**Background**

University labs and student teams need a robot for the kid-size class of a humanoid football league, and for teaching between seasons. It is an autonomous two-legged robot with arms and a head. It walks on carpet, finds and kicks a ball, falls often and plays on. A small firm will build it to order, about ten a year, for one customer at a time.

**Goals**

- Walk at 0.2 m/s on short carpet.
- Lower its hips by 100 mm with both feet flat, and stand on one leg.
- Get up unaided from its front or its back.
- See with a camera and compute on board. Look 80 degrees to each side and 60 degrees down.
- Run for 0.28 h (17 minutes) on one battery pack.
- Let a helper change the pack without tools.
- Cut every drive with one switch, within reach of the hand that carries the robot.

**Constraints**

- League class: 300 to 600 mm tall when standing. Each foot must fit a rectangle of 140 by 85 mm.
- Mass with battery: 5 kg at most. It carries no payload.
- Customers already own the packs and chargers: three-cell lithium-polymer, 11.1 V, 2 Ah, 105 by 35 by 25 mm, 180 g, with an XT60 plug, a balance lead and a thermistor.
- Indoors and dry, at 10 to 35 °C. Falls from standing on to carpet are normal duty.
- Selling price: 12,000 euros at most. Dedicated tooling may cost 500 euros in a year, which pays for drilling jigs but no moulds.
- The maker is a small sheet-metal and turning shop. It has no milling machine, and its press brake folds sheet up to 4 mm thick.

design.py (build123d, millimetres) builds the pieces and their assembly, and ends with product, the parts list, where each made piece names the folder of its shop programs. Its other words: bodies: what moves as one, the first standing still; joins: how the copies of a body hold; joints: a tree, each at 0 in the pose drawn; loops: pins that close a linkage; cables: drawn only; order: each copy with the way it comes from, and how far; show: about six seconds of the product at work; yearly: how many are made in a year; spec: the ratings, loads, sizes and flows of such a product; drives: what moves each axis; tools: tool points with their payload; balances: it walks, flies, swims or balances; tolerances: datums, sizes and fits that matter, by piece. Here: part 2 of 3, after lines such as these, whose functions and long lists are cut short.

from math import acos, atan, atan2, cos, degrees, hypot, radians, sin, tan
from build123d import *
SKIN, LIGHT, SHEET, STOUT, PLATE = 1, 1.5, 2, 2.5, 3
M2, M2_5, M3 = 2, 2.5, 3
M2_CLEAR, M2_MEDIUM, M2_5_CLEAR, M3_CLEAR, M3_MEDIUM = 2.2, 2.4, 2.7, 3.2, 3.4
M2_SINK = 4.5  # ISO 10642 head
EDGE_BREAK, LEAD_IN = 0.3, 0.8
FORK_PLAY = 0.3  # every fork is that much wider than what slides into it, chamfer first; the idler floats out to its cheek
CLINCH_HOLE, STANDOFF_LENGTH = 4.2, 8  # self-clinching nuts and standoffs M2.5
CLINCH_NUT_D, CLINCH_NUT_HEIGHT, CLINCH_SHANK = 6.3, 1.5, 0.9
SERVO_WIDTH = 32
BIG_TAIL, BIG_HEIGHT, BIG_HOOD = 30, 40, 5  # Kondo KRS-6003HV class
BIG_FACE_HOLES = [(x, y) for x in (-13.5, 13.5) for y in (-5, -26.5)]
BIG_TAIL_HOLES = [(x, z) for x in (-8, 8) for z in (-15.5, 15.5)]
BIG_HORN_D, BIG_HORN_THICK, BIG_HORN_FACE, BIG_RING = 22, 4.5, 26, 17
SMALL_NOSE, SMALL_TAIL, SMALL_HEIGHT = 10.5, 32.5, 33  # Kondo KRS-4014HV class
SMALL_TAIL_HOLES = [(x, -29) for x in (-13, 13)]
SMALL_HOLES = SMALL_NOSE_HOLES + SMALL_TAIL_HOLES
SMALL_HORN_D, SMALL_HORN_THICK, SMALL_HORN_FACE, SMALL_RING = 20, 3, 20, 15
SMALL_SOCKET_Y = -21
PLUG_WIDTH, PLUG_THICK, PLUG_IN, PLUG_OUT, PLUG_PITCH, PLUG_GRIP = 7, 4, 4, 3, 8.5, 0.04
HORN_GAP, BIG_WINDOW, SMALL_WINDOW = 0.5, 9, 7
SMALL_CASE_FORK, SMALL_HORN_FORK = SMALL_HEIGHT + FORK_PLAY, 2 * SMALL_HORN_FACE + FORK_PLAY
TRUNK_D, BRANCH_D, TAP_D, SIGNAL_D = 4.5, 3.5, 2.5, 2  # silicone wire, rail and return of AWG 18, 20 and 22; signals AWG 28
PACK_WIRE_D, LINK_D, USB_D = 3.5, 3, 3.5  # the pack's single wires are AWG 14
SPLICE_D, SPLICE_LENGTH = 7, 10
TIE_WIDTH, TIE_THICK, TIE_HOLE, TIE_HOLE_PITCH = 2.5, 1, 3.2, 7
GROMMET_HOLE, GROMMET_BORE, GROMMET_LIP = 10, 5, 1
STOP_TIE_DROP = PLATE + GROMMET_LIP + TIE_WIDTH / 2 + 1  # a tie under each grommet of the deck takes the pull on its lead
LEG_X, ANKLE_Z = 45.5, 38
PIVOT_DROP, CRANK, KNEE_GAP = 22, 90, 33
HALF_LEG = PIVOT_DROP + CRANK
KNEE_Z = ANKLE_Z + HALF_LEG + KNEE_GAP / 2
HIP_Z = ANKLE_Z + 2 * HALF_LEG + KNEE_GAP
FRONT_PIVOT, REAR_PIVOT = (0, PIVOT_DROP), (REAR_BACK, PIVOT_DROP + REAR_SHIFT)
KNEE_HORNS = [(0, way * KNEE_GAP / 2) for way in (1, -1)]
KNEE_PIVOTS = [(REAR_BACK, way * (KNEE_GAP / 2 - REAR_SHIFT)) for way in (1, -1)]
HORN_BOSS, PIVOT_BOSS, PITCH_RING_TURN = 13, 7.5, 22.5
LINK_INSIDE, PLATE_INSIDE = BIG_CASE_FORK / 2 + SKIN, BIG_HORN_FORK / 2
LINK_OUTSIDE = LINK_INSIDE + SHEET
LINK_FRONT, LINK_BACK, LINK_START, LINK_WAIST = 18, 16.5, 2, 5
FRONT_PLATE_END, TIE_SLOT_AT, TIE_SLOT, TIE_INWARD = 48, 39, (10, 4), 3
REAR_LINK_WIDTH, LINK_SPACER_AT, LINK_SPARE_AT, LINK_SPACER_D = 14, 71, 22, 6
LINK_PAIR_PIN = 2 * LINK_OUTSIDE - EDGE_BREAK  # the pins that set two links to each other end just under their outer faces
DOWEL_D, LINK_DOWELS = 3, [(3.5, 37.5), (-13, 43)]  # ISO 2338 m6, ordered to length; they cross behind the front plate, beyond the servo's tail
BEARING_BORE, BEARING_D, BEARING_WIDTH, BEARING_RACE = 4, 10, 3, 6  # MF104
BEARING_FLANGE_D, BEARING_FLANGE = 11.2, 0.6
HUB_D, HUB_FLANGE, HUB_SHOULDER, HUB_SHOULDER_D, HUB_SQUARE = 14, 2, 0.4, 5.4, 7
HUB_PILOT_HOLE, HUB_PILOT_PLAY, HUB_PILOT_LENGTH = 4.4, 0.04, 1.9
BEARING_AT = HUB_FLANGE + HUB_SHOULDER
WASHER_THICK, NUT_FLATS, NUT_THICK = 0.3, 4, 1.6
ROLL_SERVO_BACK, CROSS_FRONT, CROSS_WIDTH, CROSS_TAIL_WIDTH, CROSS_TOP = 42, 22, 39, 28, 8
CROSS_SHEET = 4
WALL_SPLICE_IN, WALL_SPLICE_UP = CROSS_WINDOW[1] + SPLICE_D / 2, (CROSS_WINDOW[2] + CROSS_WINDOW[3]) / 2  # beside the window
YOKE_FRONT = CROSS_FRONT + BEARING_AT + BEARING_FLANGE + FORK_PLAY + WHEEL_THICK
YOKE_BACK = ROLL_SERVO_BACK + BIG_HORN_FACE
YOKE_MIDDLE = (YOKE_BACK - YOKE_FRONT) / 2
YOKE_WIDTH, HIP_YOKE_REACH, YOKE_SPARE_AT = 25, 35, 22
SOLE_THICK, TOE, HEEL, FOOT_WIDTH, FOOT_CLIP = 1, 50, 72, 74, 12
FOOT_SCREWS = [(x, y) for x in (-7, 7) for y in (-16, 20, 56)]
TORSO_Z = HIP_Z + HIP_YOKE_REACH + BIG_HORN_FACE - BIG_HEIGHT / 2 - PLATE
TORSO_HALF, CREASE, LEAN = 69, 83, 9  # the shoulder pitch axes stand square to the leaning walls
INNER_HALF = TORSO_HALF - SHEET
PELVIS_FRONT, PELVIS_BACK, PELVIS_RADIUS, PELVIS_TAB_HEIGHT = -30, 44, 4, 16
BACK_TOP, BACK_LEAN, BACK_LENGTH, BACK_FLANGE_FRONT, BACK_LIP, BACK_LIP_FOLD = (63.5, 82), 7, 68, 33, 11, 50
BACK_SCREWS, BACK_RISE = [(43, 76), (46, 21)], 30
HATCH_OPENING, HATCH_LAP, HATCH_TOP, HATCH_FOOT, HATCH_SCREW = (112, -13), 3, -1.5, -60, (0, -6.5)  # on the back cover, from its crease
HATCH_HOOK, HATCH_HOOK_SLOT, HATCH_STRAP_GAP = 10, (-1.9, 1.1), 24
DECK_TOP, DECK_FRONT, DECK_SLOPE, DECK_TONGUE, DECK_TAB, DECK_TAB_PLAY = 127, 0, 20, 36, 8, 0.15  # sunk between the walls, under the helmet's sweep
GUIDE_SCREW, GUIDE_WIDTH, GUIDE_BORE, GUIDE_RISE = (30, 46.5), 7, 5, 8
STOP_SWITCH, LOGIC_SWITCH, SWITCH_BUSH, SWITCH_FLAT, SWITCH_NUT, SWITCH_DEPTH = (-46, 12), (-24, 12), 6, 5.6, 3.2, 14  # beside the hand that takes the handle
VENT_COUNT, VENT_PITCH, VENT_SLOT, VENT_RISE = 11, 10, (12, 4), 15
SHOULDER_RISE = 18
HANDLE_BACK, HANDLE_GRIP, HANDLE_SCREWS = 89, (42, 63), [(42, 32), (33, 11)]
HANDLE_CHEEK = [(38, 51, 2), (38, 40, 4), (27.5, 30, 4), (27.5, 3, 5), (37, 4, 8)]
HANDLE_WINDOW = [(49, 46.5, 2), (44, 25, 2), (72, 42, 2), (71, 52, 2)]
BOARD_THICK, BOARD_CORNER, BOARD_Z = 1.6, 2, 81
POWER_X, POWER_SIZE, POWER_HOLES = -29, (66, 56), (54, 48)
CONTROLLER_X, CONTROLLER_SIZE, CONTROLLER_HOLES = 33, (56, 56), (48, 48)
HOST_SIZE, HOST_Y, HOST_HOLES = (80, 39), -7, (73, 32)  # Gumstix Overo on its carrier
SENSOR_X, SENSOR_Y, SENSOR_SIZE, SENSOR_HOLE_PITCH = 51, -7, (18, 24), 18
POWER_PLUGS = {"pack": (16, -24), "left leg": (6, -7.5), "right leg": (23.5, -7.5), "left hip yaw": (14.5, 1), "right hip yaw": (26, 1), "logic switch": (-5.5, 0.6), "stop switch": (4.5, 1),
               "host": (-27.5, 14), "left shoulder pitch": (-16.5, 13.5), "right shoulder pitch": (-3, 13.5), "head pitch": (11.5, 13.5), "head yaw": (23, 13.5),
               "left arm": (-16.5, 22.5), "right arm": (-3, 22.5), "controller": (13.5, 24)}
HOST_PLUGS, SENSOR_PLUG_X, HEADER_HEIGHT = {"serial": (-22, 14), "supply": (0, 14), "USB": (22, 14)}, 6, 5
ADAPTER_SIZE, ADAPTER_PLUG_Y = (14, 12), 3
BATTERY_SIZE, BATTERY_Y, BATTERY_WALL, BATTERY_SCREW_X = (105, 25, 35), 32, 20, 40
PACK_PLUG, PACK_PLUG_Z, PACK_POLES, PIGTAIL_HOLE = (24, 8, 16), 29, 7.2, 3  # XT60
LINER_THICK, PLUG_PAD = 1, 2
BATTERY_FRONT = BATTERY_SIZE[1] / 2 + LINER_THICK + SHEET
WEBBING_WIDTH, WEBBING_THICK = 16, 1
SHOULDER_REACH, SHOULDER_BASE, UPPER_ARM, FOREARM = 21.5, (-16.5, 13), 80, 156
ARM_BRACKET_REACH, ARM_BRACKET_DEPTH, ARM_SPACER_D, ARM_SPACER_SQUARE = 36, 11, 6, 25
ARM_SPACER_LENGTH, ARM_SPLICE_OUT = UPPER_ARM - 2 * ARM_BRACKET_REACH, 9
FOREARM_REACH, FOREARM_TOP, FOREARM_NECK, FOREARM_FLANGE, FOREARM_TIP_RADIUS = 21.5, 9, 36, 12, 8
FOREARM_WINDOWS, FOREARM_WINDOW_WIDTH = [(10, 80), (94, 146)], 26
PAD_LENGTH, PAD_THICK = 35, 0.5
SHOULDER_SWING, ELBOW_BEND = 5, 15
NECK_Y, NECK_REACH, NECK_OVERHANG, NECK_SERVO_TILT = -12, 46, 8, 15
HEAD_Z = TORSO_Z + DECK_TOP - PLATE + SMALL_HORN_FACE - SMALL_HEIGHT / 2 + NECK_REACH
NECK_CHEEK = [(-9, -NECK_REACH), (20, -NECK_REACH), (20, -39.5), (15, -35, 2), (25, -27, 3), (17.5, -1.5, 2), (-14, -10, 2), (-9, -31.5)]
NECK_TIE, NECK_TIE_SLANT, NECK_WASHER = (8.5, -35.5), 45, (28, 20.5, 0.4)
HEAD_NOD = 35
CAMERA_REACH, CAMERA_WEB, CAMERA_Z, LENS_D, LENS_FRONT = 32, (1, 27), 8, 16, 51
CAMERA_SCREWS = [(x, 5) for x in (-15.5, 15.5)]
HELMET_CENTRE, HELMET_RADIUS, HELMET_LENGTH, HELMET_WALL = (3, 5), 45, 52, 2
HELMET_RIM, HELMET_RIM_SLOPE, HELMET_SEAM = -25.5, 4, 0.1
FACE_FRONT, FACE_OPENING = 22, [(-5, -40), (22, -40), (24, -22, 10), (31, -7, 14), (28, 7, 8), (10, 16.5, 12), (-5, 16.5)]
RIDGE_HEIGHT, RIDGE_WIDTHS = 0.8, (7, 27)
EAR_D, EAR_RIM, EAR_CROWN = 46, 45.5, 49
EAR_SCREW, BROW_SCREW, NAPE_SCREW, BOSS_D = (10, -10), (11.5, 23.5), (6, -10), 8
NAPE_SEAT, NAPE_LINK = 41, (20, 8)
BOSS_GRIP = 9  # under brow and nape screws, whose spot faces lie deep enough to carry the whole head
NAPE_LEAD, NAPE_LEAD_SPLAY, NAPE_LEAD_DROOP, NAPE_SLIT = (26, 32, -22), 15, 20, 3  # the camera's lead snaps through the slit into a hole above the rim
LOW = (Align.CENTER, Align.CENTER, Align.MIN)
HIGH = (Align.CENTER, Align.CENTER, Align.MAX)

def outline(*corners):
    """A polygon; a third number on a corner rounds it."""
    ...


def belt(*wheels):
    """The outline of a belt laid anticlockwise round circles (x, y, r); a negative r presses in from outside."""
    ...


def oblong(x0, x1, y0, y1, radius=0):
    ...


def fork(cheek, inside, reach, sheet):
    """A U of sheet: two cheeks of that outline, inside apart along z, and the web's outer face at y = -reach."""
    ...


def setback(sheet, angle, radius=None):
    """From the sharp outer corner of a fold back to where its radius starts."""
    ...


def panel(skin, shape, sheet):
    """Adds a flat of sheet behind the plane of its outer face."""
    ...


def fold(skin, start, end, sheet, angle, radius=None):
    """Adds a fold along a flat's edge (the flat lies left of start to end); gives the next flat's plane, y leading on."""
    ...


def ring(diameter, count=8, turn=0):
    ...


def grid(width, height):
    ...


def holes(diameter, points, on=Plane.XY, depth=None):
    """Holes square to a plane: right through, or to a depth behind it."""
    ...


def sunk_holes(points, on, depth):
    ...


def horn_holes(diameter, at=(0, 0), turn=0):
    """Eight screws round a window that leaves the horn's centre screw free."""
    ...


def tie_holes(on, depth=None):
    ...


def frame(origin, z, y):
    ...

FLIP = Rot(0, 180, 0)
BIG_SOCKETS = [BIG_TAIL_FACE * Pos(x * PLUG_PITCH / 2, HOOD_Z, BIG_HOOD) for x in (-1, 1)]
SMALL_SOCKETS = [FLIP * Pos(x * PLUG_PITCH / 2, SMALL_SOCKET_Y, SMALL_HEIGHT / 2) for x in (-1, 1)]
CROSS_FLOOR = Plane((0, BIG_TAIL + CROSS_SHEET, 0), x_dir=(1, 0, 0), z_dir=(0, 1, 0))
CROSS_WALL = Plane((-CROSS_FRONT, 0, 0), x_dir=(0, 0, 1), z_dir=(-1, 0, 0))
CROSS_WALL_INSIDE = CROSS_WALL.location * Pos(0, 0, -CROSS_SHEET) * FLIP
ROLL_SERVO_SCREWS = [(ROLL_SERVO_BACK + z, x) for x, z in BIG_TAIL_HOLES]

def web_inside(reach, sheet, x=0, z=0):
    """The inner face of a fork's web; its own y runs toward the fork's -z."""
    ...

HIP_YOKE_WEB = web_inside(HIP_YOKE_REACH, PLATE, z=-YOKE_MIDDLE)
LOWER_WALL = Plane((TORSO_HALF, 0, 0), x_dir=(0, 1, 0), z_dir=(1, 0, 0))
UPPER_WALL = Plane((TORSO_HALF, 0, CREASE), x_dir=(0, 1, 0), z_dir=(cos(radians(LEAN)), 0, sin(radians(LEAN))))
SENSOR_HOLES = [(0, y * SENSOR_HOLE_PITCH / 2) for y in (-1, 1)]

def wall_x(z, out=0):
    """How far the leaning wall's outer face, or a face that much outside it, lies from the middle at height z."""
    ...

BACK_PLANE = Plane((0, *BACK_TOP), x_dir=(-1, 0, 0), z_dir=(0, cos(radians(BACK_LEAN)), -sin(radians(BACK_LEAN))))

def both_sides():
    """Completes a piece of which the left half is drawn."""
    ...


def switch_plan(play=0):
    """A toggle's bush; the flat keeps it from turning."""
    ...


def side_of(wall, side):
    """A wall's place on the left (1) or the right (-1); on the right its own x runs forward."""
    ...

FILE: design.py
def make_back_cover():
    """With it off, every socket and fuse of both boards lies open. The pack passes its opening."""
    corner, knuckle, crease = setback(SKIN, 90), setback(SKIN, BACK_LIP_FOLD), setback(SKIN, BACK_LEAN)
    edge, foot, lip, jamb = TORSO_HALF + SKIN - corner, knuckle - BACK_LENGTH, INNER_HALF - 0.5, HATCH_OPENING[0] / 2
    deep = (BACK_TOP[0] - BACK_FLANGE_FRONT) / cos(radians(BACK_LEAN)) - corner
    with BuildPart() as part:
        slot = jamb + HATCH_LAP + 0.3
        opening = [oblong(-jamb, jamb, 2 * foot, HATCH_OPENING[1], 4), oblong(-slot, slot, *[HATCH_FOOT + y for y in HATCH_HOOK_SLOT])]
        panel(BACK_PLANE, oblong(-edge, edge, foot, -crease) - opening, SKIN)
        half, taper, stub = (-crease - foot) / 2, -foot * tan(radians(BACK_LEAN)), (lip - jamb) / 2
        for way in (1, -1):
            y0, y1 = (foot, -crease)[::way]
            flange = fold(BACK_PLANE, (way * edge, y0), (way * edge, y1), SKIN, 90)
            top = -way * half
            panel(flange, outline((top, 0), (-top, 0), (-top + way * 6, 12, 3), (-top + way * 6, deep - taper, 3), (top + way * 3.5, deep - 0.4, 3)), SKIN)
            x0, x1 = sorted((way * jamb, way * lip))
            panel(fold(BACK_PLANE, (x0, foot), (x1, foot), SKIN, BACK_LIP_FOLD), outline((-stub, 0), (stub, 0), (stub, BACK_LIP - knuckle, 2), (-stub, BACK_LIP - knuckle, 2)), SKIN)
        with BuildSketch(mode=Mode.PRIVATE) as vented:
            narrow = wall_x(BACK_TOP[1] + BACK_RISE, -SKIN)
            add(outline((-lip, 0), (lip, 0), (narrow, BACK_RISE, 2), (-narrow, BACK_RISE, 2)))
            with Locations((0, VENT_RISE)), GridLocations(VENT_PITCH, 1, VENT_COUNT, 1):
                SlotOverall(*VENT_SLOT, rotation=90, mode=Mode.SUBTRACT)
        panel(fold(BACK_PLANE, (lip, -crease), (-lip, -crease), SKIN, BACK_LEAN), vented.sketch, SKIN)
        holes(M2_5_CLEAR, BACK_SCREWS, LOWER_WALL)
        holes(CLINCH_HOLE, [HATCH_SCREW], BACK_PLANE, SKIN)
    return part.part


HATCH_PLANE = BACK_PLANE.offset(SKIN)


def make_battery_hatch():
    """Its lips hook into two slots of the back cover, and one thumb screw holds it shut."""
    knuckle, half = setback(SKIN, BACK_LIP_FOLD), HATCH_OPENING[0] / 2 + HATCH_LAP
    foot, lip, hook = HATCH_FOOT + knuckle, (half - HATCH_STRAP_GAP / 2) / 2, HATCH_HOOK - knuckle
    with BuildPart() as part:
        panel(HATCH_PLANE, outline((-half, foot), (half, foot), (half, HATCH_TOP, 4), (-half, HATCH_TOP, 4)), SKIN)
        for x in (-half, HATCH_STRAP_GAP / 2):
            panel(fold(HATCH_PLANE, (x, foot), (x + 2 * lip, foot), SKIN, BACK_LIP_FOLD), outline((-lip, 0), (lip, 0), (lip, hook, 2), (-lip, hook, 2)), SKIN)
        holes(M2_5_CLEAR, [HATCH_SCREW], HATCH_PLANE, SKIN)
    return part.part


def make_handle():
    skin, back, (low, high) = UPPER_WALL.offset(STOUT), HANDLE_BACK - setback(STOUT, 90), HANDLE_GRIP
    with BuildPart() as part:
        cheek = outline((back, low), (back, high), *HANDLE_CHEEK)
        panel(skin, cheek - outline(*HANDLE_WINDOW), STOUT)
        grip = fold(skin, (back, low), (back, high), STOUT, 90)
        ends = [skin.from_local_coords((HANDLE_BACK, h, -setback(STOUT, 90))) for h in HANDLE_GRIP]
        corners = [*ends, *[Vector(0, end.Y, end.Z) for end in ends[::-1]]]
        panel(grip, outline(*[tuple(grip.to_local_coords(corner))[:2] for corner in corners]), STOUT)
        holes(M2_5_CLEAR, HANDLE_SCREWS, skin, STOUT)
        both_sides()
    return part.part


def circuit_board(size, pitch):
    with BuildPart() as part:
        extrude(oblong(-size[0] / 2, size[0] / 2, -size[1] / 2, size[1] / 2, BOARD_CORNER), amount=BOARD_THICK)
        holes(M2_5_CLEAR, grid(*pitch))
    return part.part


PIGTAIL_PADS = [(POWER_PLUGS["pack"][0] + way * PACK_POLES / 2, POWER_PLUGS["pack"][1]) for way in (-1, 1)]  # plus, minus


def make_power_board():
    with BuildPart() as part:
        add(circuit_board(POWER_SIZE, POWER_HOLES))
        holes(PIGTAIL_HOLE, PIGTAIL_PADS)
    return part.part


def make_controller_board():
    return circuit_board(CONTROLLER_SIZE, CONTROLLER_HOLES)


def bought_board(size, points, parts):
    """A bought board with its larger parts, each (x, y, length, width, height)."""
    with BuildPart() as part:
        extrude(oblong(-size[0] / 2, size[0] / 2, -size[1] / 2, size[1] / 2, 2), amount=BOARD_THICK)
        if points:
            holes(M2_5_CLEAR, points)
        for x, y, length, width, height in parts:
            with Locations((x, y, BOARD_THICK)):
                Box(length, width, height, align=LOW)
    return part.part


def make_host_computer():
    module, processor, radio = (0, -8, 58, 17, 3), (-6, -8, 12, 12, 4.5), (18, -8, 11, 10, 4.5)
    sockets = [(*at, 9, 7, HEADER_HEIGHT) for at in HOST_PLUGS.values()]
    return bought_board(HOST_SIZE, grid(*HOST_HOLES), [module, processor, radio, *sockets])


def make_serial_adapter():
    """Soldered onto the host's serial header, whose 1.8 V also feeds it, and shifts that logic to RS-232."""
    return bought_board(ADAPTER_SIZE, [], [(0, -3, 6.5, 4.4, 1.2), (0, ADAPTER_PLUG_Y, 10, 4.5, HEADER_HEIGHT)])


def make_inertial_board():
    return bought_board(SENSOR_SIZE, SENSOR_HOLES, [(-3, 2.5, 5, 4, 1.2), (-3, -2.5, 4, 4, 1.5), (SENSOR_PLUG_X, 0, 4, 16, HEADER_HEIGHT)])


def make_heading_gyro_board():
    return bought_board(SENSOR_SIZE, SENSOR_HOLES, [(2, 0, 7, 7, 3), (-SENSOR_PLUG_X, 0, 4, 8, HEADER_HEIGHT)])


def make_battery():
    with BuildPart() as part:
        Box(*BATTERY_SIZE, align=LOW)
        fillet(part.edges(), 2)
    return part.part


def make_pack_connector():
    """The mated pair; two clipped corners key it."""
    length, y, z = PACK_PLUG[0], PACK_PLUG[1] / 2, PACK_PLUG[2] / 2
    with BuildPart() as part:
        extrude(Plane.YZ * outline((-y, -z), (y, -z), (y, z - 2.5), (y - 2.5, z), (2.5 - y, z), (-y, z - 2.5)), amount=length / 2, both=True)
    return part.part


def make_foam_pad():
    """Keeps the connector off the pack's soft skin."""
    with BuildPart() as part:
        Box(PACK_PLUG[0], PLUG_PAD, PACK_PLUG[2])
    return part.part


def make_battery_strap():
    """Lies round the pack, its connector and the pelvis."""
    back, top, plug = BATTERY_SIZE[1] / 2, SHEET + LINER_THICK + BATTERY_SIZE[2], BATTERY_SIZE[1] / 2 + PLUG_PAD + PACK_PLUG[1]
    corners = [(-BATTERY_FRONT, -PLATE, 0), (PELVIS_BACK - BATTERY_Y, -PLATE, 0), (plug, PACK_PLUG_Z - PACK_PLUG[2] / 2, 0), (plug - 2, PACK_PLUG_Z + PACK_PLUG[2] / 2 - 2, 2),
               (back - 2, top - 2, 2), (2 - back, top - 2, 2), (-BATTERY_FRONT, BATTERY_WALL, 0)]
    with BuildPart() as part:
        extrude(Plane.YZ * (belt(*[(y, z, r + WEBBING_THICK) for y, z, r in corners]) - belt(*corners)), amount=WEBBING_WIDTH / 2, both=True)
    return part.part


def make_splice():
    """Where taps are soldered to a trunk, under glue-lined shrink sleeve."""
    with BuildPart() as part:
        Cylinder(SPLICE_D / 2, SPLICE_LENGTH)
        fillet(part.edges().filter_by(GeomType.CIRCLE), 0.5)
    return part.part


def tie_over(d, *corners):
    """A closed cable tie round a lead of that diameter, which passes the origin, and round further corners (x, y, r). Its head is beside the lead."""
    wheels = [(0, 0, d / 2), *corners]
    loop = lambda grow: belt(*[(x, y, r + grow) for x, y, r in wheels]) if corners else Circle(d / 2 + grow, mode=Mode.PRIVATE)
    inner, outer = loop(0), loop(TIE_THICK)
    with BuildPart() as part:
        extrude(outer, amount=TIE_WIDTH / 2, both=True)
        extrude(oblong(-d / 2 - 3.5, -d / 2 - 0.2, -3, 1, 0.5), amount=TIE_WIDTH / 2 + 1, both=True)
        extrude(inner, amount=TIE_WIDTH, both=True, mode=Mode.SUBTRACT)
    return part.part


def tie_through(d, sheet, half=(TIE_HOLE_PITCH - TIE_THICK) / 2 - 0.5):
    """Holds a lead against a sheet, through two holes or round a strip of twice that half width."""
    near, far = d / 2, d / 2 + sheet
    return tie_over(d, *[(x, y, 0) for x, y in ((half, near), (half, far), (-half, far), (-half, near)) if y == far or d / 2 < half])


def make_cable_tie():
    """Through the slot of a front plate."""
    return tie_over(SPLICE_D, (0, FRONT_PLATE_END + SPLICE_D / 2 - TIE_SLOT_AT - TIE_SLOT[1] / 2 - 0.4, 0.7))


def make_wall_tie():
    return tie_through(SPLICE_D, CROSS_SHEET, SPLICE_D / 2)


def make_arm_tie():
    return tie_through(SPLICE_D, LIGHT)


def make_tray_tie():
    return tie_through(TRUNK_D, SHEET)


def make_neck_tie():
    return tie_through(TAP_D, PLATE)


def make_stop_tie():
    return tie_over(BRANCH_D)


GUIDE_EYE = (GUIDE_RISE, TIE_THICK - GUIDE_BORE / 2)


def make_lead_guide():
    """A P-clip with its eye over the side plate's edge; the arm's lead slides through it."""
    radius, leaves = GUIDE_BORE / 2, 2 * TIE_THICK
    with BuildPart() as part:
        with BuildSketch(Plane.YZ):
            add(oblong(-GUIDE_WIDTH / 2, GUIDE_RISE, 0, leaves))
            with Locations(GUIDE_EYE):
                Circle(radius + TIE_THICK)
                Circle(radius, mode=Mode.SUBTRACT)
        extrude(amount=GUIDE_WIDTH / 2, both=True)
        holes(M2_5_CLEAR, [(0, 0)])
    return part.part


def make_grommet():
    with BuildPart() as part:
        bore, neck, lip, under = GROMMET_BORE / 2, GROMMET_HOLE / 2, GROMMET_HOLE / 2 + GROMMET_LIP, -PLATE - GROMMET_LIP
        section = outline((bore, GROMMET_LIP, 0.5), (lip, GROMMET_LIP, 0.5), (lip, 0), (neck, 0), (neck, -PLATE), (lip, -PLATE), (lip, under, 0.5), (bore, under, 0.5))
        revolve(Plane.XZ * section, Axis.Z)
    return part.part


def make_toggle_switch():
    with BuildPart() as part:
        Box(13, 8, 10, align=HIGH)
        extrude(switch_plan(), amount=7)
        with Locations((0, 0, -10)), GridLocations(4.6, 1, 3, 1):
            Box(0.8, 2, SWITCH_DEPTH - 10, align=HIGH)
        with Locations(Pos(0, 0, 6) * Rot(0, 6, 0)):
            Cone(1.1, 1.4, 10, align=LOW)
    return part.part


def make_switch_nut():
    with BuildPart() as part:
        extrude(outline(*ring(10 / cos(radians(30)), 6)), amount=SWITCH_NUT)
        holes(SWITCH_BUSH, [(0, 0)])
    return part.part


# ================================================================ arms
SHOULDER_WEB = web_inside(SHOULDER_REACH, STOUT)
ARM_BRACKET_WEB = web_inside(ARM_BRACKET_REACH, LIGHT)
SHOULDER_SCREWS = [(x, y) for x, y in ring(SMALL_RING) if abs(x) > 1]  # six of the horn's eight


def make_shoulder_yoke():
    (top, bottom), straight = SHOULDER_BASE, 2 * STOUT + 1 - SHOULDER_REACH
    with BuildPart() as part:
        cheek = belt((top, -SHOULDER_REACH, 0), (bottom, -SHOULDER_REACH, 0), (bottom, straight, 0), (0, 0, SMALL_HORN_D / 2 + 1), (top, straight, 0))
        add(fork(cheek, SMALL_HORN_FORK, SHOULDER_REACH, STOUT))
        holes(M2_CLEAR, SHOULDER_SCREWS)
        holes(SMALL_WINDOW, [(0, 0)])
        holes(M2_CLEAR, ring(SMALL_RING), SHOULDER_WEB, STOUT)
        holes(SMALL_WINDOW, [(0, 0)], SHOULDER_WEB, STOUT)
    return part.part


def make_arm_bracket():
    """Clasps a servo's tail; two stand back to back on four spacers. Origin on that servo's axis."""
    half, base = SERVO_WIDTH / 2 + 0.5, -ARM_BRACKET_REACH
    with BuildPart() as part:
        add(fork(outline((-half, base), (half, base), (half, base + ARM_BRACKET_DEPTH, 2), (-half, base + ARM_BRACKET_DEPTH, 2)), SMALL_CASE_FORK, ARM_BRACKET_REACH, LIGHT))
        holes(M2_CLEAR, SMALL_TAIL_HOLES)
        holes(M2_CLEAR, grid(ARM_SPACER_SQUARE, ARM_SPACER_SQUARE), ARM_BRACKET_WEB, LIGHT)
        tie_holes(ARM_BRACKET_WEB * Pos(ARM_SPLICE_OUT, 0) * Rot(0, 0, 90), LIGHT)
    return part.part


def make_arm_spacer():
    with BuildPart() as part:
        Cylinder(ARM_SPACER_D / 2, ARM_SPACER_LENGTH, align=HIGH)
        chamfer(part.edges().filter_by(GeomType.CIRCLE), EDGE_BREAK)
        holes(M2, [(0, 0)])
    return part.part


def make_forearm():
    """A channel open toward the body. Origin on the elbow axis, x toward the tip."""
    web, edge = -FOREARM_REACH, FOREARM_FLANGE - FOREARM_REACH
    with BuildPart() as part:
        cheek = belt((-FOREARM_TOP, web, 0), (FOREARM, web, 0), (FOREARM - FOREARM_TIP_RADIUS, edge - FOREARM_TIP_RADIUS, FOREARM_TIP_RADIUS),
                     (FOREARM_NECK + 6, edge + 21, -20), (0, 0, SMALL_HORN_D / 2 + 1.5), (-FOREARM_TOP, web + 2 * LIGHT + 1, 0))
        add(fork(cheek, SMALL_HORN_FORK, FOREARM_REACH, LIGHT))
        for start, end in FOREARM_WINDOWS:
            extrude(Plane.XZ.offset(FOREARM_REACH) * oblong(start, end, -FOREARM_WINDOW_WIDTH / 2, FOREARM_WINDOW_WIDTH / 2, 3), amount=-LIGHT, mode=Mode.SUBTRACT)
        horn_holes(SMALL_RING, turn=PITCH_RING_TURN)
    return part.part


def make_forearm_pad():
    """Grips the floor when the robot gets up. Origin at the forearm's tip."""
    width = FOREARM_FLANGE - 2 * LIGHT
    with BuildPart() as part:
        extrude(outline((-PAD_LENGTH, 0), (0, 0), (0, width, FOREARM_TIP_RADIUS), (-PAD_LENGTH, width)), amount=PAD_THICK / 2, both=True)
    return part.part


# ================================================================ head
NECK_WEB = web_inside(NECK_REACH, PLATE, x=NECK_OVERHANG)
CAMERA_FACE = Plane.XZ.offset(CAMERA_REACH)
BROW_SCREWS = [(way * BROW_SCREW[0], BROW_SCREW[1]) for way in (1, -1)]


def make_neck_bracket():
    """Stands on the yaw horn and holds the pitch servo leaning forward. Origin on the pitch axis, x backward."""
    servo = Rot(0, 0, NECK_SERVO_TILT)
    with BuildPart() as part:
        add(fork(outline(*NECK_CHEEK), SMALL_CASE_FORK, NECK_REACH, PLATE))
        holes(SMALL_HORN_D + 2 * HORN_GAP, [(0, 0)])
        for side in (servo, servo * FLIP):
            sunk_holes(SMALL_HOLES, side * Pos(0, 0, SMALL_CASE_FORK / 2 + PLATE), PLATE)
        extrude(servo * oblong(-9, 9, SMALL_SOCKET_Y - 3.5, SMALL_SOCKET_Y + 3.5, 1), amount=SMALL_HEIGHT, both=True, mode=Mode.SUBTRACT)
        sunk_holes(ring(SMALL_RING), NECK_WEB, PLATE)
        holes(SMALL_WINDOW, [(0, 0)], NECK_WEB, PLATE)
        tie_holes(Pos(*NECK_TIE) * Rot(0, 0, NECK_TIE_SLANT), SMALL_CASE_FORK)
    return part.part


def make_camera_bracket():
    """On the pitch horn and idler; carries camera and helmet. Origin on the pitch axis, x up."""
    (low, high), straight, horn, ear = CAMERA_WEB, 2 * SHEET + 1 - CAMERA_REACH, (0, 0, SMALL_HORN_D / 2 + 1.5), EAR_SCREW[::-1]
    with BuildPart() as part:
        add(fork(belt((low, -CAMERA_REACH, 0), (high, -CAMERA_REACH, 0), (high, straight, 0), horn, (*ear, BOSS_D / 2 + 0.5), horn, (low, straight, 0)), SMALL_HORN_FORK, CAMERA_REACH, SHEET))
        holes(M2_CLEAR, ring(SMALL_RING, 4))
        holes(SMALL_WINDOW, [(0, 0)])
        holes(M2, [ear])
        holes(M2, [(z, x) for x, z in CAMERA_SCREWS + BROW_SCREWS], web_inside(CAMERA_REACH, SHEET), SHEET)
    return part.part


CAMERA_BOARD, CAMERA_WIDTH = 3.5, 38


def make_camera():
    """Origin where its feet stand on the bracket, at the height of the head's axis; it looks along z."""
    with BuildPart() as part:
        extrude(oblong(-CAMERA_WIDTH / 2, CAMERA_WIDTH / 2, CAMERA_Z - 9, CAMERA_Z + 10, 2), amount=CAMERA_BOARD)
        extrude(oblong(-10, 10, CAMERA_Z - 9, CAMERA_Z + 9, 2), amount=10)
        with Locations((0, CAMERA_Z)):
            Cylinder(LENS_D / 2, LENS_FRONT - CAMERA_REACH, align=LOW)
        chamfer(part.edges().sort_by(Axis.Z)[-1], 1)
        with Locations((0, CAMERA_Z, LENS_FRONT - CAMERA_REACH)):
            Cone(3, 5.5, 2, align=HIGH, mode=Mode.SUBTRACT)
        holes(M2_CLEAR, CAMERA_SCREWS)
    return part.part


def dome(grow):
    """The helmet's body, or one that much larger: a spheroid above, fuller at the cheeks below."""
    (y, z), radius, length = HELMET_CENTRE, HELMET_RADIUS + grow, HELMET_LENGTH + grow
    sections = []
    for latitude in (*range(-64, 81, 8), 87):
        c = cos(radians(latitude))
        wide, front, back = (c, c, c) if latitude >= 0 else (c**0.55, c**0.25, c)
        with BuildSketch(Plane.XY.offset(z + radius * sin(radians(latitude)))) as section:
            with Locations((0, y + length * (back - front) / 2)):
                Ellipse(length * (front + back) / 2, radius * wide, rotation=90)
        sections.append(section.sketch)
    with BuildPart() as part:
        loft(sections)
    return part.part


EAR_SEAT = SMALL_HORN_FORK / 2 + SHEET + 3
BROW_SEAT, NAPE_HEAD = CAMERA_REACH + BOSS_GRIP, NAPE_SEAT + BOSS_GRIP
NAPE_WAY = Pos(*NAPE_LEAD) * Rot(0, 0, -NAPE_LEAD_SPLAY) * Rot(-90 - NAPE_LEAD_DROOP, 0, 0)


def helmet_half():
    far = 80
    with BuildPart() as ear:  # a shallow round boss on the pitch axis
        with BuildSketch():
            with BuildLine():
                crown = TangentArc((EAR_CROWN, 0), (EAR_RIM, EAR_D / 2 - 1), tangent=(0, 1))
                Polyline(crown @ 1, (EAR_RIM - 1.5, EAR_D / 2), (20, EAR_D / 2 + 1), (20, 0), crown @ 0)
            make_face()
        revolve(axis=Axis.X)
    with BuildPart() as ridge:  # narrow at the brow, wide at the crown
        add(dome(RIDGE_HEIGHT))
        narrow, wide = RIDGE_WIDTHS
        extrude(Plane.XZ * outline((-1, BROW_SCREW[1] + 2), (narrow / 2, BROW_SCREW[1] + 2), (wide / 2, 60), (-1, 60)), amount=far, both=True, mode=Mode.INTERSECT)
    with BuildPart() as room:
        add(dome(-HELMET_WALL))
        with Locations(Plane.YZ.offset(25)):
            Cone(EAR_D / 2 - 2, EAR_D / 2 - 3, EAR_RIM - 25 - 1, align=LOW)
        with Locations(Plane.YZ.offset(EAR_SEAT - 3)), Locations(EAR_SCREW):
            Cylinder(BOSS_D / 2, far, align=LOW, mode=Mode.SUBTRACT)
        with Locations(CAMERA_FACE), Locations(BROW_SCREW):
            Cylinder(BOSS_D / 2, far, align=LOW, mode=Mode.SUBTRACT)
        with Locations(Plane.XZ.offset(-NAPE_SEAT)), Locations(NAPE_SCREW):
            Cylinder(BOSS_D / 2, far, align=HIGH, mode=Mode.SUBTRACT)
    with BuildPart() as part:
        add(dome(0))
        add([ridge.part, ear.part])
        add(room.part, mode=Mode.SUBTRACT)
        split(bisect_by=Plane.YZ.offset(HELMET_SEAM))
        split(bisect_by=Plane(Pos(0, 0, HELMET_RIM) * Rot(-HELMET_RIM_SLOPE, 0, 0)))
        extrude(Plane.XZ.offset(FACE_FRONT) * outline(*FACE_OPENING), amount=far, mode=Mode.SUBTRACT)
        holes(M2_CLEAR, [EAR_SCREW], Plane.YZ)
        holes(M2_SINK, [EAR_SCREW], Plane.YZ.offset(far), far - EAR_SEAT)
        holes(M2_CLEAR, [BROW_SCREW], Plane.XZ.offset(far), far)
        holes(M2_SINK, [BROW_SCREW], Plane.XZ.offset(far), far - BROW_SEAT)
        nape = frame((NAPE_SCREW[0], far, NAPE_SCREW[1]), (0, 1, 0), (0, 0, 1))
        holes(M2_CLEAR, [(0, 0)], nape, far)
        holes(M2_SINK, [(0, 0)], nape, far - NAPE_HEAD)
    return part.part


def make_helmet_left():
    with BuildPart() as part:
        add(helmet_half())
        with BuildSketch(Plane(NAPE_WAY)):
            Circle((USB_D + 0.5) / 2)
            Rectangle(NAPE_SLIT, BOSS_D + USB_D, align=(Align.CENTER, Align.MIN))
        extrude(amount=BOSS_D, both=True, mode=Mode.SUBTRACT)
    return part.part


def make_helmet_right():
    with BuildPart() as part:
        add(mirror(helmet_half(), Plane.YZ, mode=Mode.PRIVATE))
    return part.part


def make_helmet_link():
    with BuildPart() as part:
        with BuildSketch():
            SlotOverall(*NAPE_LINK)
        extrude(amount=-SHEET)
        holes(M2, [(-NAPE_SCREW[0], 0), (NAPE_SCREW[0], 0)])
    return part.part


# ================================================================ standard parts
PAN_HEADS = {M2: (4, 1.6), M2_5: (5, 2.1), M3: (5.6, 2.4)}  # ISO 7045


def make_pan_screw(d, length):
    head, height = PAN_HEADS[d]
    with BuildPart() as part:
        revolve(Plane.XZ * outline((0, -length), (d / 2, -length), (d / 2, 0), (head / 2, 0), (head / 2, 0.45 * height), (0.3 * head, height), (0, height)), Axis.Z)
        with Locations((0, 0, height)), PolarLocations(0, 2, angular_range=180):
            Box(0.5 * head, 0.12 * head, height / 2, align=HIGH, mode=Mode.SUBTRACT)
    return part.part


def make_sunk_screw(length):
    with BuildPart() as part:
        revolve(Plane.XZ * outline((0, -length), (M2 / 2, -length), (M2 / 2, -1.24), (2.24, 0), (0, 0)), Axis.Z)
        extrude(outline(*ring(1.5, 6)), amount=-0.8, mode=Mode.SUBTRACT)
    return part.part


def make_cap_screw(length):
    with BuildPart() as part:
        Cylinder(4.5 / 2, M2_5, align=LOW)
        Cylinder(M2_5 / 2, length, align=HIGH)
        extrude(Pos(0, 0, M2_5) * outline(*ring(2 / cos(radians(30)), 6)), amount=-1.3, mode=Mode.SUBTRACT)
    return part.part


def make_washer():
    with BuildPart() as part:
        Cylinder(2.5, WASHER_THICK, align=LOW)
        holes(M2_CLEAR, [(0, 0)])
    return part.part


def make_nut():
    with BuildPart() as part:
        extrude(outline(*ring(NUT_FLATS / cos(radians(30)), 6)), amount=NUT_THICK)
        holes(M2, [(0, 0)])
    return part.part


def make_dowel():
    with BuildPart() as part:
        Cylinder(DOWEL_D / 2, LINK_PAIR_PIN, align=LOW)
        chamfer(part.edges().filter_by(GeomType.CIRCLE), EDGE_BREAK)
    return part.part


THUMB_HEAD, THUMB_LENGTH = (10, 3), 5


def make_thumb_screw():
    with BuildPart() as part:
        Cylinder(THUMB_HEAD[0] / 2, THUMB_HEAD[1], align=LOW)
        chamfer(part.edges().filter_by(GeomType.CIRCLE), EDGE_BREAK)
        Cylinder(M2_5 / 2, THUMB_LENGTH, align=HIGH)
    return part.part

def make_neck_washer():
    """The neck leans on it before the yaw shaft bends. Its thickness is picked, in steps of 0.1, to leave 0.05 to 0.15 under the horn's face."""
    with BuildPart() as part:
        Cylinder(NECK_WASHER[0] / 2, NECK_WASHER[2], align=LOW)
        holes(NECK_WASHER[1], [(0, 0)])
    return part.part


def make_standoff():
    with BuildPart() as part:
        Cylinder(CLINCH_HOLE / 2, STANDOFF_LENGTH, align=LOW)
        holes(M2_5, [(0, 0)])
    return part.part


def make_clinch_nut():
    with BuildPart() as part:
        Cylinder(CLINCH_NUT_D / 2, CLINCH_NUT_HEIGHT, align=LOW)
        Cylinder(CLINCH_HOLE / 2, CLINCH_SHANK, align=HIGH)
        holes(M2_5, [(0, 0)])
    return part.part


# ================================================================ putting it together
PLACES, BODIES, JOINS, JOINTS, LOOPS, DRIVES, ORDER = {}, {"torso": []}, [], [], [], [], []
SOCKETS, PLUGS, SPLICES = {}, {}, {}  # for each servo its two sockets, and where the lead leaves its plug; each splice's body and place
TORSO = Pos(0, 0, TORSO_Z)
UP, DOWN, FRONT, BACK = (0, 0, 1), (0, 0, -1), (0, -1, 0), (0, 1, 0)
LEG_DRIVE = {"rated": 2.2, "peak": 6.6, "speed": 273}
ARM_DRIVE = {"rated": 1.3, "peak": 4.0, "speed": 316}
ARM_ASIDE, LEG_ASIDE = 70, 20
M2X4, M2X5, M2X6, M2X8, M2X10, M2X12 = (f"Screw M2x{length}" for length in (4, 5, 6, 8, 10, 12))
SUNK5, SUNK6, SUNK8 = (f"Countersunk screw M2x{length}" for length in (5, 6, 8))
M25X5, M25X6, M3X8, CAP_SCREW = "Screw M2.5x5", "Screw M2.5x6", "Screw M3x8", "Cap screw M2.5x5"


def spot(place, *point):
    return [round(v, 3) for v in (place * Pos(*point or (0, 0, 0))).position]


def heading(place, way=UP):
    return [round(v, 5) for v in (place * Pos(*way)).position - place.position]


def copy(piece, body, place):
    PLACES.setdefault(piece, []).append(place)
    name = f"{piece}-{len(PLACES[piece])}"
    BODIES.setdefault(body, []).append(name)
    return name


def put(steps, names, way, travel):
    steps.append({"put": names, "from": list(way), "travel": travel})


def fit(steps, piece, body, place, way=UP, travel=30):
    """Places one copy; it comes from way, in its own coordinates."""
    name = copy(piece, body, place)
    put(steps, [name], heading(place, way), travel)
    return name


def fit_group(name, steps, way, travel, into=ORDER):
    ORDER.append({"group": name, "steps": steps})
    put(into, ["@" + name], way, travel)


def facing(on, point, z, way):
    return on * Pos(*point, z) * (FLIP if way < 0 else Location())


def fit_all(steps, piece, body, on, points, z=0, way=1, travel=8):
    """Screws, or like pieces, at points of a face; their own z points along the face's, or against it."""
    names = [copy(piece, body, facing(on, point, z, way)) for point in points]
    put(steps, names, heading(on, (0, 0, way)), travel)
    return names


def through_both(steps, piece, body, on, points, half):
    for way in (1, -1):
        fit_all(steps, piece, body, on, points, way * half, way)


def hinge(name, on, moves, at, axis, span=None, after=None):
    """after: the other limbs that make room for the whole span."""
    words = {"range": span and list(span), "after": after}
    JOINTS.append({"name": name, "type": "hinge", "on": on, "moves": moves, "at": at, "axis": list(axis), **{word: value for word, value in words.items() if value}})


def fit_servo(steps, size, joint, place, case_body, horn_body, way, turn=0, idler=False, travel=60, middle=None):
    """A servo with an idler lies against the cheek on its horn's side."""
    place = place * Pos(0, 0, FORK_PLAY / 2 * idler)
    parts = [copy(f"{size} servo case", case_body, place), copy(middle or f"{size} servo middle case", case_body, place), copy(f"{size} servo horn", horn_body, place * Rot(0, 0, turn))]
    if idler:
        parts.append(copy(f"{size} servo idler", horn_body, place * Rot(0, 0, turn) * FLIP * Pos(0, 0, FORK_PLAY)))
    put(steps, parts, heading(place, way), travel)
    DRIVES.append({"joint": joint, "by": [parts[0], parts[2]], **(LEG_DRIVE if size == "Leg" else ARM_DRIVE)})
    SOCKETS[joint] = (parts[0], case_body, [place * socket for socket in (BIG_SOCKETS if size == "Leg" else SMALL_SOCKETS)])


def plug_in(steps, joint, toward=FRONT):
    """Each servo has a lead of its own, in the socket that lies furthest that way."""
    case, body, sockets = SOCKETS[joint]
    socket = max(sockets, key=lambda place: place.position.dot(Vector(toward)))
    JOINS.append([fit(steps, "Servo plug", body, socket, travel=PLUG_IN + 0.5), case, "press"])  # a plug holds by the friction of its contacts, and pulls out by hand
    PLUGS[joint] = (body, socket * Pos(0, 0, PLUG_OUT))


def tie_on(steps, piece, body, place, sheet=None):
    name = copy(piece, body, place)
    steps.append({"put": [name], "in_place": "tied"})
    if sheet:
        JOINS.append([name, sheet, "linked"])
    return name


def fit_splice(steps, name, tie, body, place, sheet, way=(0, -1, 0)):
    """A splice is tied to its link, so that the trunk's flexing never reaches a plug."""
    splice = fit(steps, "Splice", body, place, way, 20)
    JOINS.append([tie_on(steps, tie, body, place, sheet), splice, "tie"])
    SPLICES[name] = (body, place)


def fit_bearing(steps, hub_place, hub_body, outer_body, way):
    """The bearing that sits on a hub's stub, its flange toward the hub."""
    place = hub_place * Pos(0, 0, BEARING_AT)
    rings = [copy("Bearing inner ring", hub_body, place), copy("Bearing outer ring", outer_body, place)]
    put(steps, rings, heading(place, way), 6)
    return rings


def hub_place(on, point, way):
    return facing(on, point, way * PLATE_INSIDE, -way)


def fit_hub(steps, body, on, point, way, screw=M2X4, plate=SHEET):
    """A hub is screwed to its plate before it meets its bearing."""
    place = hub_place(on, point, way)
    hub = fit(steps, "Pivot hub", body, place, travel=4)
    fit_all(steps, screw, body, place, grid(HUB_SQUARE, HUB_SQUARE), -plate, -1)
    return hub


def fit_link(into, piece, body, place, on, way, pivots, comes):
    """The bearings are pressed into the bare link, by their flanges. pivots: each one's point, and its hub's body."""
    link = copy(piece, body, place)
    steps = [{"put": [link]}]
    rings = [fit_bearing(steps, hub_place(on, point, way), hub_body, body, DOWN) for point, hub_body in pivots]
    JOINS.extend([outer, link, "press"] for _, outer in rings)
    fit_group(f"{link} with bearings", steps, heading(on, (0, 0, comes * way)), 6, into)
    return link, rings[0][0]


def bolt_pivot(steps, body, on, point, way):
    place = hub_place(on, point, way)
    fit_all(steps, M2X10, body, place, [(0, 0)], -HUB_PILOT_LENGTH, -1, travel=12)
    fit(steps, "Washer M2", body, place * Pos(0, 0, BEARING_AT + BEARING_WIDTH), travel=4)
    fit(steps, "Nut M2", body, place * Pos(0, 0, BEARING_AT + BEARING_WIDTH + WASHER_THICK), travel=4)


LINK_MIDDLE, PLATE_OUTSIDE = LINK_INSIDE + SHEET / 2, PLATE_INSIDE + SHEET
TIE_AT = (SKIN / 2 - LINK_FRONT, HALF_LEG - FRONT_PLATE_END - SPLICE_D / 2)
REAR_KNEE_PIVOT = (REAR_PIVOT[0], REAR_PIVOT[1] + CRANK)
SIDE_WAYS = (1, -1)


def leg_block(leg, level, on, inward):
    """Two servos at right angles on a cross bracket: the hip's or the ankle's."""
    block = f"{leg} {level} block"
    rolled, pitched = (f"{leg} hip yoke", f"{leg} hip fork") if level == "hip" else (f"{leg} foot", f"{leg} ankle plates")
    bracket, stub = copy("Cross bracket", block, on), on * CROSS_WALL.location
    steps = [{"put": [bracket]}]
    hub = fit(steps, "Pivot hub", block, stub, travel=10)
    fit_all(steps, SUNK6, block, on * CROSS_WALL_INSIDE, grid(HUB_SQUARE, HUB_SQUARE))
    JOINS.append([fit_bearing(steps, stub, block, rolled, UP)[0], hub, "glue"])
    fit(steps, "Idler wheel", rolled, stub * Pos(0, 0, BEARING_AT + BEARING_FLANGE + FORK_PLAY), travel=10)
    splice = on * frame((-CROSS_FRONT - SPLICE_D / 2, BIG_TAIL - CROSS_SHEET - WALL_SPLICE_UP, inward * WALL_SPLICE_IN), (0, inward, 0), (1, 0, 0))
    fit_splice(steps, block, "Wall tie", block, splice, bracket)
    fit_servo(steps, "Leg", f"{leg} {level} pitch", on * frame((0, 0, 0), (0, 0, inward), (0, -1, 0)), block, pitched, (0, 1, 0), PITCH_RING_TURN, idler=True)
    fit_servo(steps, "Leg", f"{leg} {level} roll", on * frame((ROLL_SERVO_BACK, 0, 0), (1, 0, 0), (0, -1, 0)), block, rolled, (0, 1, 0))
    floor = on * CROSS_FLOOR.location
    fit_all(steps, M2X8, block, on * Pos(0, 0, inward * FORK_PLAY / 2) * CROSS_FLOOR.location, BIG_TAIL_HOLES)
    fit_all(steps, M2X8, block, floor, ROLL_SERVO_SCREWS)
    plug_in(steps, f"{leg} {level} pitch", BACK)
    plug_in(steps, f"{leg} {level} roll", heading(on, (0, 0, inward)))
    return steps


def crank_place(on):
    return on * Pos(0, HALF_LEG) * Rot(180, 0, 0)


def cradle(leg, limb, joint, on, inward):
    """A knee servo in its front plate."""
    body = f"{leg} {limb}"
    plate = copy("Front plate", body, crank_place(on) * frame((0, 0, 0), DOWN, (1, 0, 0)))
    steps = [{"put": [plate]}]
    fit_servo(steps, "Leg", f"{leg} {joint}", on * frame((0, HALF_LEG, 0), (0, 0, inward), (0, 1, 0)), body, f"{leg} knee", (0, 1, 0), idler=True)
    plug_in(steps, f"{leg} {joint}")
    fit_splice(steps, body, "Cable tie", body, on * Pos(*TIE_AT, inward * TIE_INWARD), plate)
    return steps


def front_links(steps, body, on, coupler, comes):
    """Gives each side's link and its inner ring, which is set on its stub with retaining compound."""
    return {way: fit_link(steps, "Front link", body, crank_place(on) * Pos(0, 0, -way * LINK_MIDDLE), on, way, [(FRONT_PIVOT, coupler)], comes) for way in SIDE_WAYS}


def fix_front_links(steps, body, on, links, inward):
    """Bench work. The screws hold links and front plate on the servo, and are tightened once the two dowels have put the pair's bearings in line."""
    through_both(steps, M2X8, body, crank_place(on), [(x, -y) for x, y in BIG_FACE_HOLES], LINK_OUTSIDE)
    dowels = fit_all(steps, "Dowel", body, crank_place(on), LINK_DOWELS, -inward * LINK_PAIR_PIN / 2, inward, LINK_PAIR_PIN + 2)
    JOINS.extend([dowel, link, "press"] for dowel in dowels for link, _ in links.values())


def rear_crank(steps, body, on, pivots, inward):
    """Two rear links, each bolted to its upper hub, and the spacer between them on its pin. pivots: the upper one first."""
    link, (upper, upper_body) = on * Pos(*REAR_PIVOT), pivots[0]
    for way in SIDE_WAYS:
        fit_link(steps, "Rear link", body, facing(link, (0, 0), way * LINK_MIDDLE, way), on, way, pivots, -1)
        bolt_pivot(steps, upper_body, on, upper, way)
    fit(steps, "Link spacer", body, link * Pos(0, LINK_SPACER_AT), (1, 0, 0), 20)
    fit(steps, "Spacer pin", body, link * Pos(0, LINK_SPACER_AT), (0, 0, -inward), LINK_PAIR_PIN + 2)
    through_both(steps, M3X8, body, link, [(0, LINK_SPACER_AT)], LINK_OUTSIDE)


def leg_frames(side):
    x = side * LEG_X
    return frame((x, 0, HIP_Z), (-1, 0, 0), DOWN), frame((x, 0, KNEE_Z), (1, 0, 0), UP), frame((x, 0, ANKLE_Z), (1, 0, 0), UP)


def build_leg(leg, side):
    hip, knee, ankle = leg_frames(side)
    yoke, fork_body, knee_body, plates, foot = (f"{leg} {name}" for name in ("hip yoke", "hip fork", "knee", "ankle plates", "foot"))
    across_roll = frame((YOKE_MIDDLE, 0, 0), (1, 0, 0), (0, 1, 0))
    yoke_half = (YOKE_FRONT + YOKE_BACK) / 2 + PLATE
    pitch_ring = ring(BIG_RING, 8, PITCH_RING_TURN)

    fit(ORDER, "Thrust ring", yoke, Pos(side * LEG_X, 0, HIP_Z + HIP_YOKE_REACH), DOWN, 10)
    fit(ORDER, "Hip yoke", yoke, hip * across_roll, (0, 1, 0))
    fit_all(ORDER, SUNK6, yoke, hip * across_roll * HIP_YOKE_WEB, ring(BIG_RING))
    steps, hung = leg_block(leg, "hip", hip, side), [{"put": [copy("Hip fork", fork_body, hip)]}]
    hubs = {(point, way): fit_hub(hung, fork_body, hip, point, way) for way in SIDE_WAYS for point in (FRONT_PIVOT, REAR_PIVOT)}
    thigh_links = front_links(hung, f"{leg} thigh", hip, fork_body, -1)
    JOINS.extend([inner, hubs[FRONT_PIVOT, way], "glue"] for way, (_, inner) in thigh_links.items())
    rear_crank(hung, f"{leg} rear thigh", hip, [(REAR_PIVOT, fork_body), (REAR_KNEE_PIVOT, knee_body)], side)
    thigh = cradle(leg, "thigh", "upper knee", hip, side)
    fit_group(f"{leg} hip fork with links", hung, UP, 70, thigh)
    fix_front_links(thigh, f"{leg} thigh", hip, thigh_links, side)
    fit_group(f"{leg} thigh with hip fork", thigh, BACK, 100, steps)
    through_both(steps, M2X5, fork_body, hip, pitch_ring, PLATE_OUTSIDE)
    fit_group(f"{leg} hip", steps, DOWN, 50)
    through_both(ORDER, M2X6, yoke, hip * across_roll, ring(BIG_RING), yoke_half)

    horn_ring = lambda k: [(KNEE_HORNS[k][0] + x, KNEE_HORNS[k][1] + y) for x, y in ring(BIG_RING)]
    for way in SIDE_WAYS:
        plate = copy("Knee plate", knee_body, knee * Pos(0, 0, way * (PLATE_INSIDE + SHEET / 2)))
        steps = [{"put": [plate]}]
        for point in KNEE_PIVOTS:
            fit_hub(steps, knee_body, knee, point, way)
        fit_group(f"{plate} with hubs", steps, heading(knee, (0, 0, way)), 8)
        bolt_pivot(ORDER, knee_body, knee, KNEE_PIVOTS[0], way)
    through_both(ORDER, M2X5, knee_body, knee, horn_ring(0), PLATE_OUTSIDE)

    steps = cradle(leg, "shank", "lower knee", ankle, -side)
    shank_links = front_links(steps, f"{leg} shank", ankle, plates, 1)
    fix_front_links(steps, f"{leg} shank", ankle, shank_links, -side)
    fit_group(f"{leg} shank front crank", steps, DOWN, 60)
    through_both(ORDER, M2X5, knee_body, knee, horn_ring(1), PLATE_OUTSIDE)
    rear_crank(ORDER, f"{leg} rear shank", ankle, [(REAR_KNEE_PIVOT, knee_body), (REAR_PIVOT, plates)], -side)
    for way in SIDE_WAYS:
        plate = copy("Ankle plate", plates, ankle * Pos(0, 0, way * (PLATE_INSIDE + PLATE / 2)))
        steps = [{"put": [plate]}]
        front_hub, _ = (fit_hub(steps, plates, ankle, point, way, M2X5, PLATE) for point in (FRONT_PIVOT, REAR_PIVOT))
        fit_group(f"{plate} with hubs", steps, heading(ankle, (0, 0, way)), 8)
        JOINS.append([shank_links[way][1], front_hub, "glue"])
        bolt_pivot(ORDER, plates, ankle, REAR_PIVOT, way)
    fit_group(f"{leg} ankle", leg_block(leg, "ankle", ankle, -side), DOWN, 70)
    through_both(ORDER, M2X6, plates, ankle, pitch_ring, PLATE_INSIDE + PLATE)

    floor = Pos(side * LEG_X, 0, 0)
    plate = copy("Foot", foot, floor * Pos(0, 0, SOLE_THICK))
    steps = [{"put": [plate]}]
    fit(steps, "Ankle yoke", foot, ankle * across_roll, (0, 1, 0))
    fit_all(steps, M25X6, foot, floor, FOOT_SCREWS, SOLE_THICK + 2 * PLATE)
    JOINS.append([fit(steps, "Sole", foot, floor, DOWN, 10), plate, "glue"])
    fit_group(f"{leg} foot", steps, DOWN, 50)
    through_both(ORDER, M2X6, foot, ankle * across_roll, ring(BIG_RING), yoke_half)

    forward, backward, outward = (-1, 0, 0), (1, 0, 0), (0, -side, 0)
    spread = {"left shoulder roll": ARM_ASIDE, "right shoulder roll": ARM_ASIDE, f"{'right' if side > 0 else 'left'} hip roll": LEG_ASIDE}
    hinge(f"{leg} hip yaw", "torso", yoke, spot(hip), (0, 0, side), (-45, 45), spread)
    hinge(f"{leg} hip roll", yoke, f"{leg} hip block", spot(hip), outward, (-15, 40), spread)
    hinge(f"{leg} hip pitch", f"{leg} hip block", fork_body, spot(hip), forward, (-50, 90))
    hinge(f"{leg} thigh pivot", fork_body, f"{leg} thigh", spot(hip, *FRONT_PIVOT), forward)
    hinge(f"{leg} upper knee", f"{leg} thigh", knee_body, spot(knee, *KNEE_HORNS[0]), backward, (0, 70))
    hinge(f"{leg} rear thigh pivot", fork_body, f"{leg} rear thigh", spot(hip, *REAR_PIVOT), forward)
    hinge(f"{leg} lower knee", knee_body, f"{leg} shank", spot(knee, *KNEE_HORNS[1]), backward, (0, 70))
    hinge(f"{leg} shank pivot", f"{leg} shank", plates, spot(ankle, *FRONT_PIVOT), forward)
    hinge(f"{leg} rear shank pivot", knee_body, f"{leg} rear shank", spot(knee, *KNEE_PIVOTS[1]), backward)
    hinge(f"{leg} ankle pitch", plates, f"{leg} ankle block", spot(ankle), forward, (-60, 60))
    hinge(f"{leg} ankle roll", f"{leg} ankle block", foot, spot(ankle), outward, (-30, 30))
    LOOPS.append({"between": [f"{leg} rear thigh", knee_body], "at": spot(knee, *KNEE_PIVOTS[0]), "axis": [1, 0, 0]})
    LOOPS.append({"between": [f"{leg} rear shank", plates], "at": spot(ankle, *REAR_PIVOT), "axis": [1, 0, 0]})


def shoulder_servo_place(side):
    return TORSO * side_of(UPPER_WALL, side) * Pos(0, SHOULDER_RISE, -SHEET - SMALL_HEIGHT / 2) * Rot(0, 0, -90 * side)


def shoulder_frame(side):
    """On the roll axis: x down the upper arm, y outward."""
    return shoulder_servo_place(side) * Rot(0, 0, side * (90 + SHOULDER_SWING)) * frame((0, 0, SMALL_HORN_FACE + SHOULDER_REACH), (-1, 0, 0), UP)


def forearm_frame(side):
    return shoulder_frame(side) * Pos(UPPER_ARM, 0) * Rot(0, 0, -ELBOW_BEND) * Rot(180, 0, 0)


def build_arm(arm, side):
    yoke, upper, lower = f"{arm} shoulder", f"{arm} upper arm", f"{arm} forearm"
    shoulder, forearm = shoulder_frame(side), forearm_frame(side)
    roll, elbow = shoulder * Rot(0, 0, 90), shoulder * Pos(UPPER_ARM, 0) * Rot(0, 0, -90)
    corners = grid(ARM_SPACER_SQUARE, ARM_SPACER_SQUARE)

    fit(ORDER, "Shoulder yoke", yoke, shoulder, (0, 1, 0))
    fit_all(ORDER, M2X5, yoke, shoulder * SHOULDER_WEB, ring(SMALL_RING))
    bracket = copy("Arm bracket", upper, roll)
    steps = [{"put": [bracket]}]
    put(steps, [copy("Arm spacer", upper, roll * ARM_BRACKET_WEB * Pos(*corner, -LIGHT)) for corner in corners], heading(roll, (0, -1, 0)), 10)
    fit_all(steps, M2X5, upper, roll * ARM_BRACKET_WEB, corners)
    fit_splice(steps, upper, "Arm tie", upper, shoulder * frame((ARM_BRACKET_REACH + SPLICE_D / 2, ARM_SPLICE_OUT, 0), (0, -1, 0), (-1, 0, 0)), bracket)
    fit(steps, "Arm bracket", upper, elbow, (0, 1, 0))
    fit_all(steps, M2X5, upper, elbow * ARM_BRACKET_WEB, corners)
    for joint, place, moved, turn in (("shoulder roll", roll, yoke, 0), ("elbow", elbow, lower, PITCH_RING_TURN - ELBOW_BEND)):
        fit_servo(steps, "Arm", f"{arm} {joint}", place, upper, moved, (0, 1, 0), turn, idler=True, travel=20)
        through_both(steps, M2X6, upper, place, SMALL_TAIL_HOLES, SMALL_CASE_FORK / 2 + LIGHT)
        plug_in(steps, f"{arm} {joint}", heading(shoulder, (0, 1 if moved == yoke else -1, 0)))
    fit_group(upper, steps, heading(shoulder, (0, 1, 0)), 40)
    through_both(ORDER, M2X5, yoke, shoulder, SHOULDER_SCREWS, SMALL_HORN_FORK / 2 + STOUT)

    blade = fit(ORDER, "Forearm", lower, forearm, (0, -1, 0), 40)
    through_both(ORDER, M2X4, lower, forearm, ring(SMALL_RING, 8, PITCH_RING_TURN), SMALL_HORN_FORK / 2 + LIGHT)
    for way in (1, -1):
        pad = forearm * Pos(FOREARM, 2 * LIGHT - FOREARM_REACH, way * (SMALL_HORN_FORK / 2 + LIGHT + PAD_THICK / 2))
        JOINS.append([fit(ORDER, "Forearm pad", lower, pad, (0, 0, way), 5), blade, "glue"])

    hinge(f"{arm} shoulder pitch", "torso", yoke, spot(shoulder), heading(shoulder, (0, -side, 0)), (SHOULDER_SWING - 130, SHOULDER_SWING + 130))
    hinge(f"{arm} shoulder roll", yoke, upper, spot(shoulder), heading(shoulder), (0, 130))
    hinge(f"{arm} elbow", upper, lower, spot(forearm), heading(forearm), (-ELBOW_BEND, 120 - ELBOW_BEND), {f"{arm} shoulder roll": ARM_ASIDE})


NECK = frame((0, NECK_Y - NECK_OVERHANG, HEAD_Z), (1, 0, 0), UP)
HEAD = Pos(NECK.position) * Rot(HEAD_NOD, 0, 0)
NECK_LEAD = NECK * Pos(*NECK_TIE, -SMALL_CASE_FORK / 2 - PLATE - TAP_D / 2) * Rot(0, 0, NECK_TIE_SLANT) * Rot(90, 0, 0)
NAPE_TIE = HEAD * NAPE_WAY * Pos(0, 0, -STOP_TIE_DROP) * Rot(0, 0, 90)


def build_head():
    servo, bracket = NECK * Rot(0, 0, NECK_SERVO_TILT), HEAD * frame((0, 0, 0), (-1, 0, 0), (0, 1, 0))
    fit(ORDER, "Neck washer", "torso", TORSO * Pos(0, NECK_Y, DECK_TOP), travel=10)
    neck = fit(ORDER, "Neck bracket", "neck", NECK, (0, 1, 0))
    fit_all(ORDER, SUNK6, "neck", NECK * NECK_WEB, ring(SMALL_RING))
    tie_on(ORDER, "Neck tie", "neck", NECK_LEAD, neck)
    fit_servo(ORDER, "Arm", "head pitch", servo, "neck", "head", (0, 1, 0), HEAD_NOD - NECK_SERVO_TILT, idler=True, middle="Head servo middle case")
    through_both(ORDER, SUNK8, "neck", servo, SMALL_HOLES, SMALL_CASE_FORK / 2 + PLATE)
    plug_in(ORDER, "head pitch")
    fit(ORDER, "Camera bracket", "head", bracket, (0, -1, 0), 60)
    through_both(ORDER, M2X5, "head", bracket, ring(SMALL_RING, 4), SMALL_HORN_FORK / 2 + SHEET)
    face = HEAD * CAMERA_FACE.location
    fit(ORDER, "Camera", "head", face)
    fit_all(ORDER, M2X6, "head", face, CAMERA_SCREWS, CAMERA_BOARD)
    nape = HEAD * frame((0, NAPE_SEAT, NAPE_SCREW[1]), (0, 1, 0), UP)
    for side, half in ((1, "left"), (-1, "right")):
        if side > 0:
            steps = [{"put": [copy("Helmet left", "head", HEAD)]}]
            fit(steps, "Helmet link", "head", nape, DOWN, 10)
            fit_all(steps, M2X12, "head", nape, [(-side * NAPE_SCREW[0], 0)], NAPE_HEAD - NAPE_SEAT, travel=15)
            fit_group("left half of the helmet", steps, (1, 0, 0), 60)
        else:
            fit(ORDER, "Helmet right", "head", HEAD, (-1, 0, 0), 60)
            fit_all(ORDER, M2X12, "head", nape, [(-side * NAPE_SCREW[0], 0)], NAPE_HEAD - NAPE_SEAT, travel=15)
        fit_all(ORDER, M2X5, "head", HEAD * Plane.YZ.location, [EAR_SCREW], side * EAR_SEAT, side, 35)
        fit_all(ORDER, M2X12, "head", face, [(side * BROW_SCREW[0], BROW_SCREW[1])], BROW_SEAT - CAMERA_REACH, travel=20)
    tie_on(ORDER, "Stop tie", "head", NAPE_TIE)
    hinge("head yaw", "torso", "neck", [0, NECK_Y, HEAD_Z], UP, (-90, 90))
    hinge("head pitch", "neck", "head", spot(HEAD), (1, 0, 0), (-20 - HEAD_NOD, 70 - HEAD_NOD))
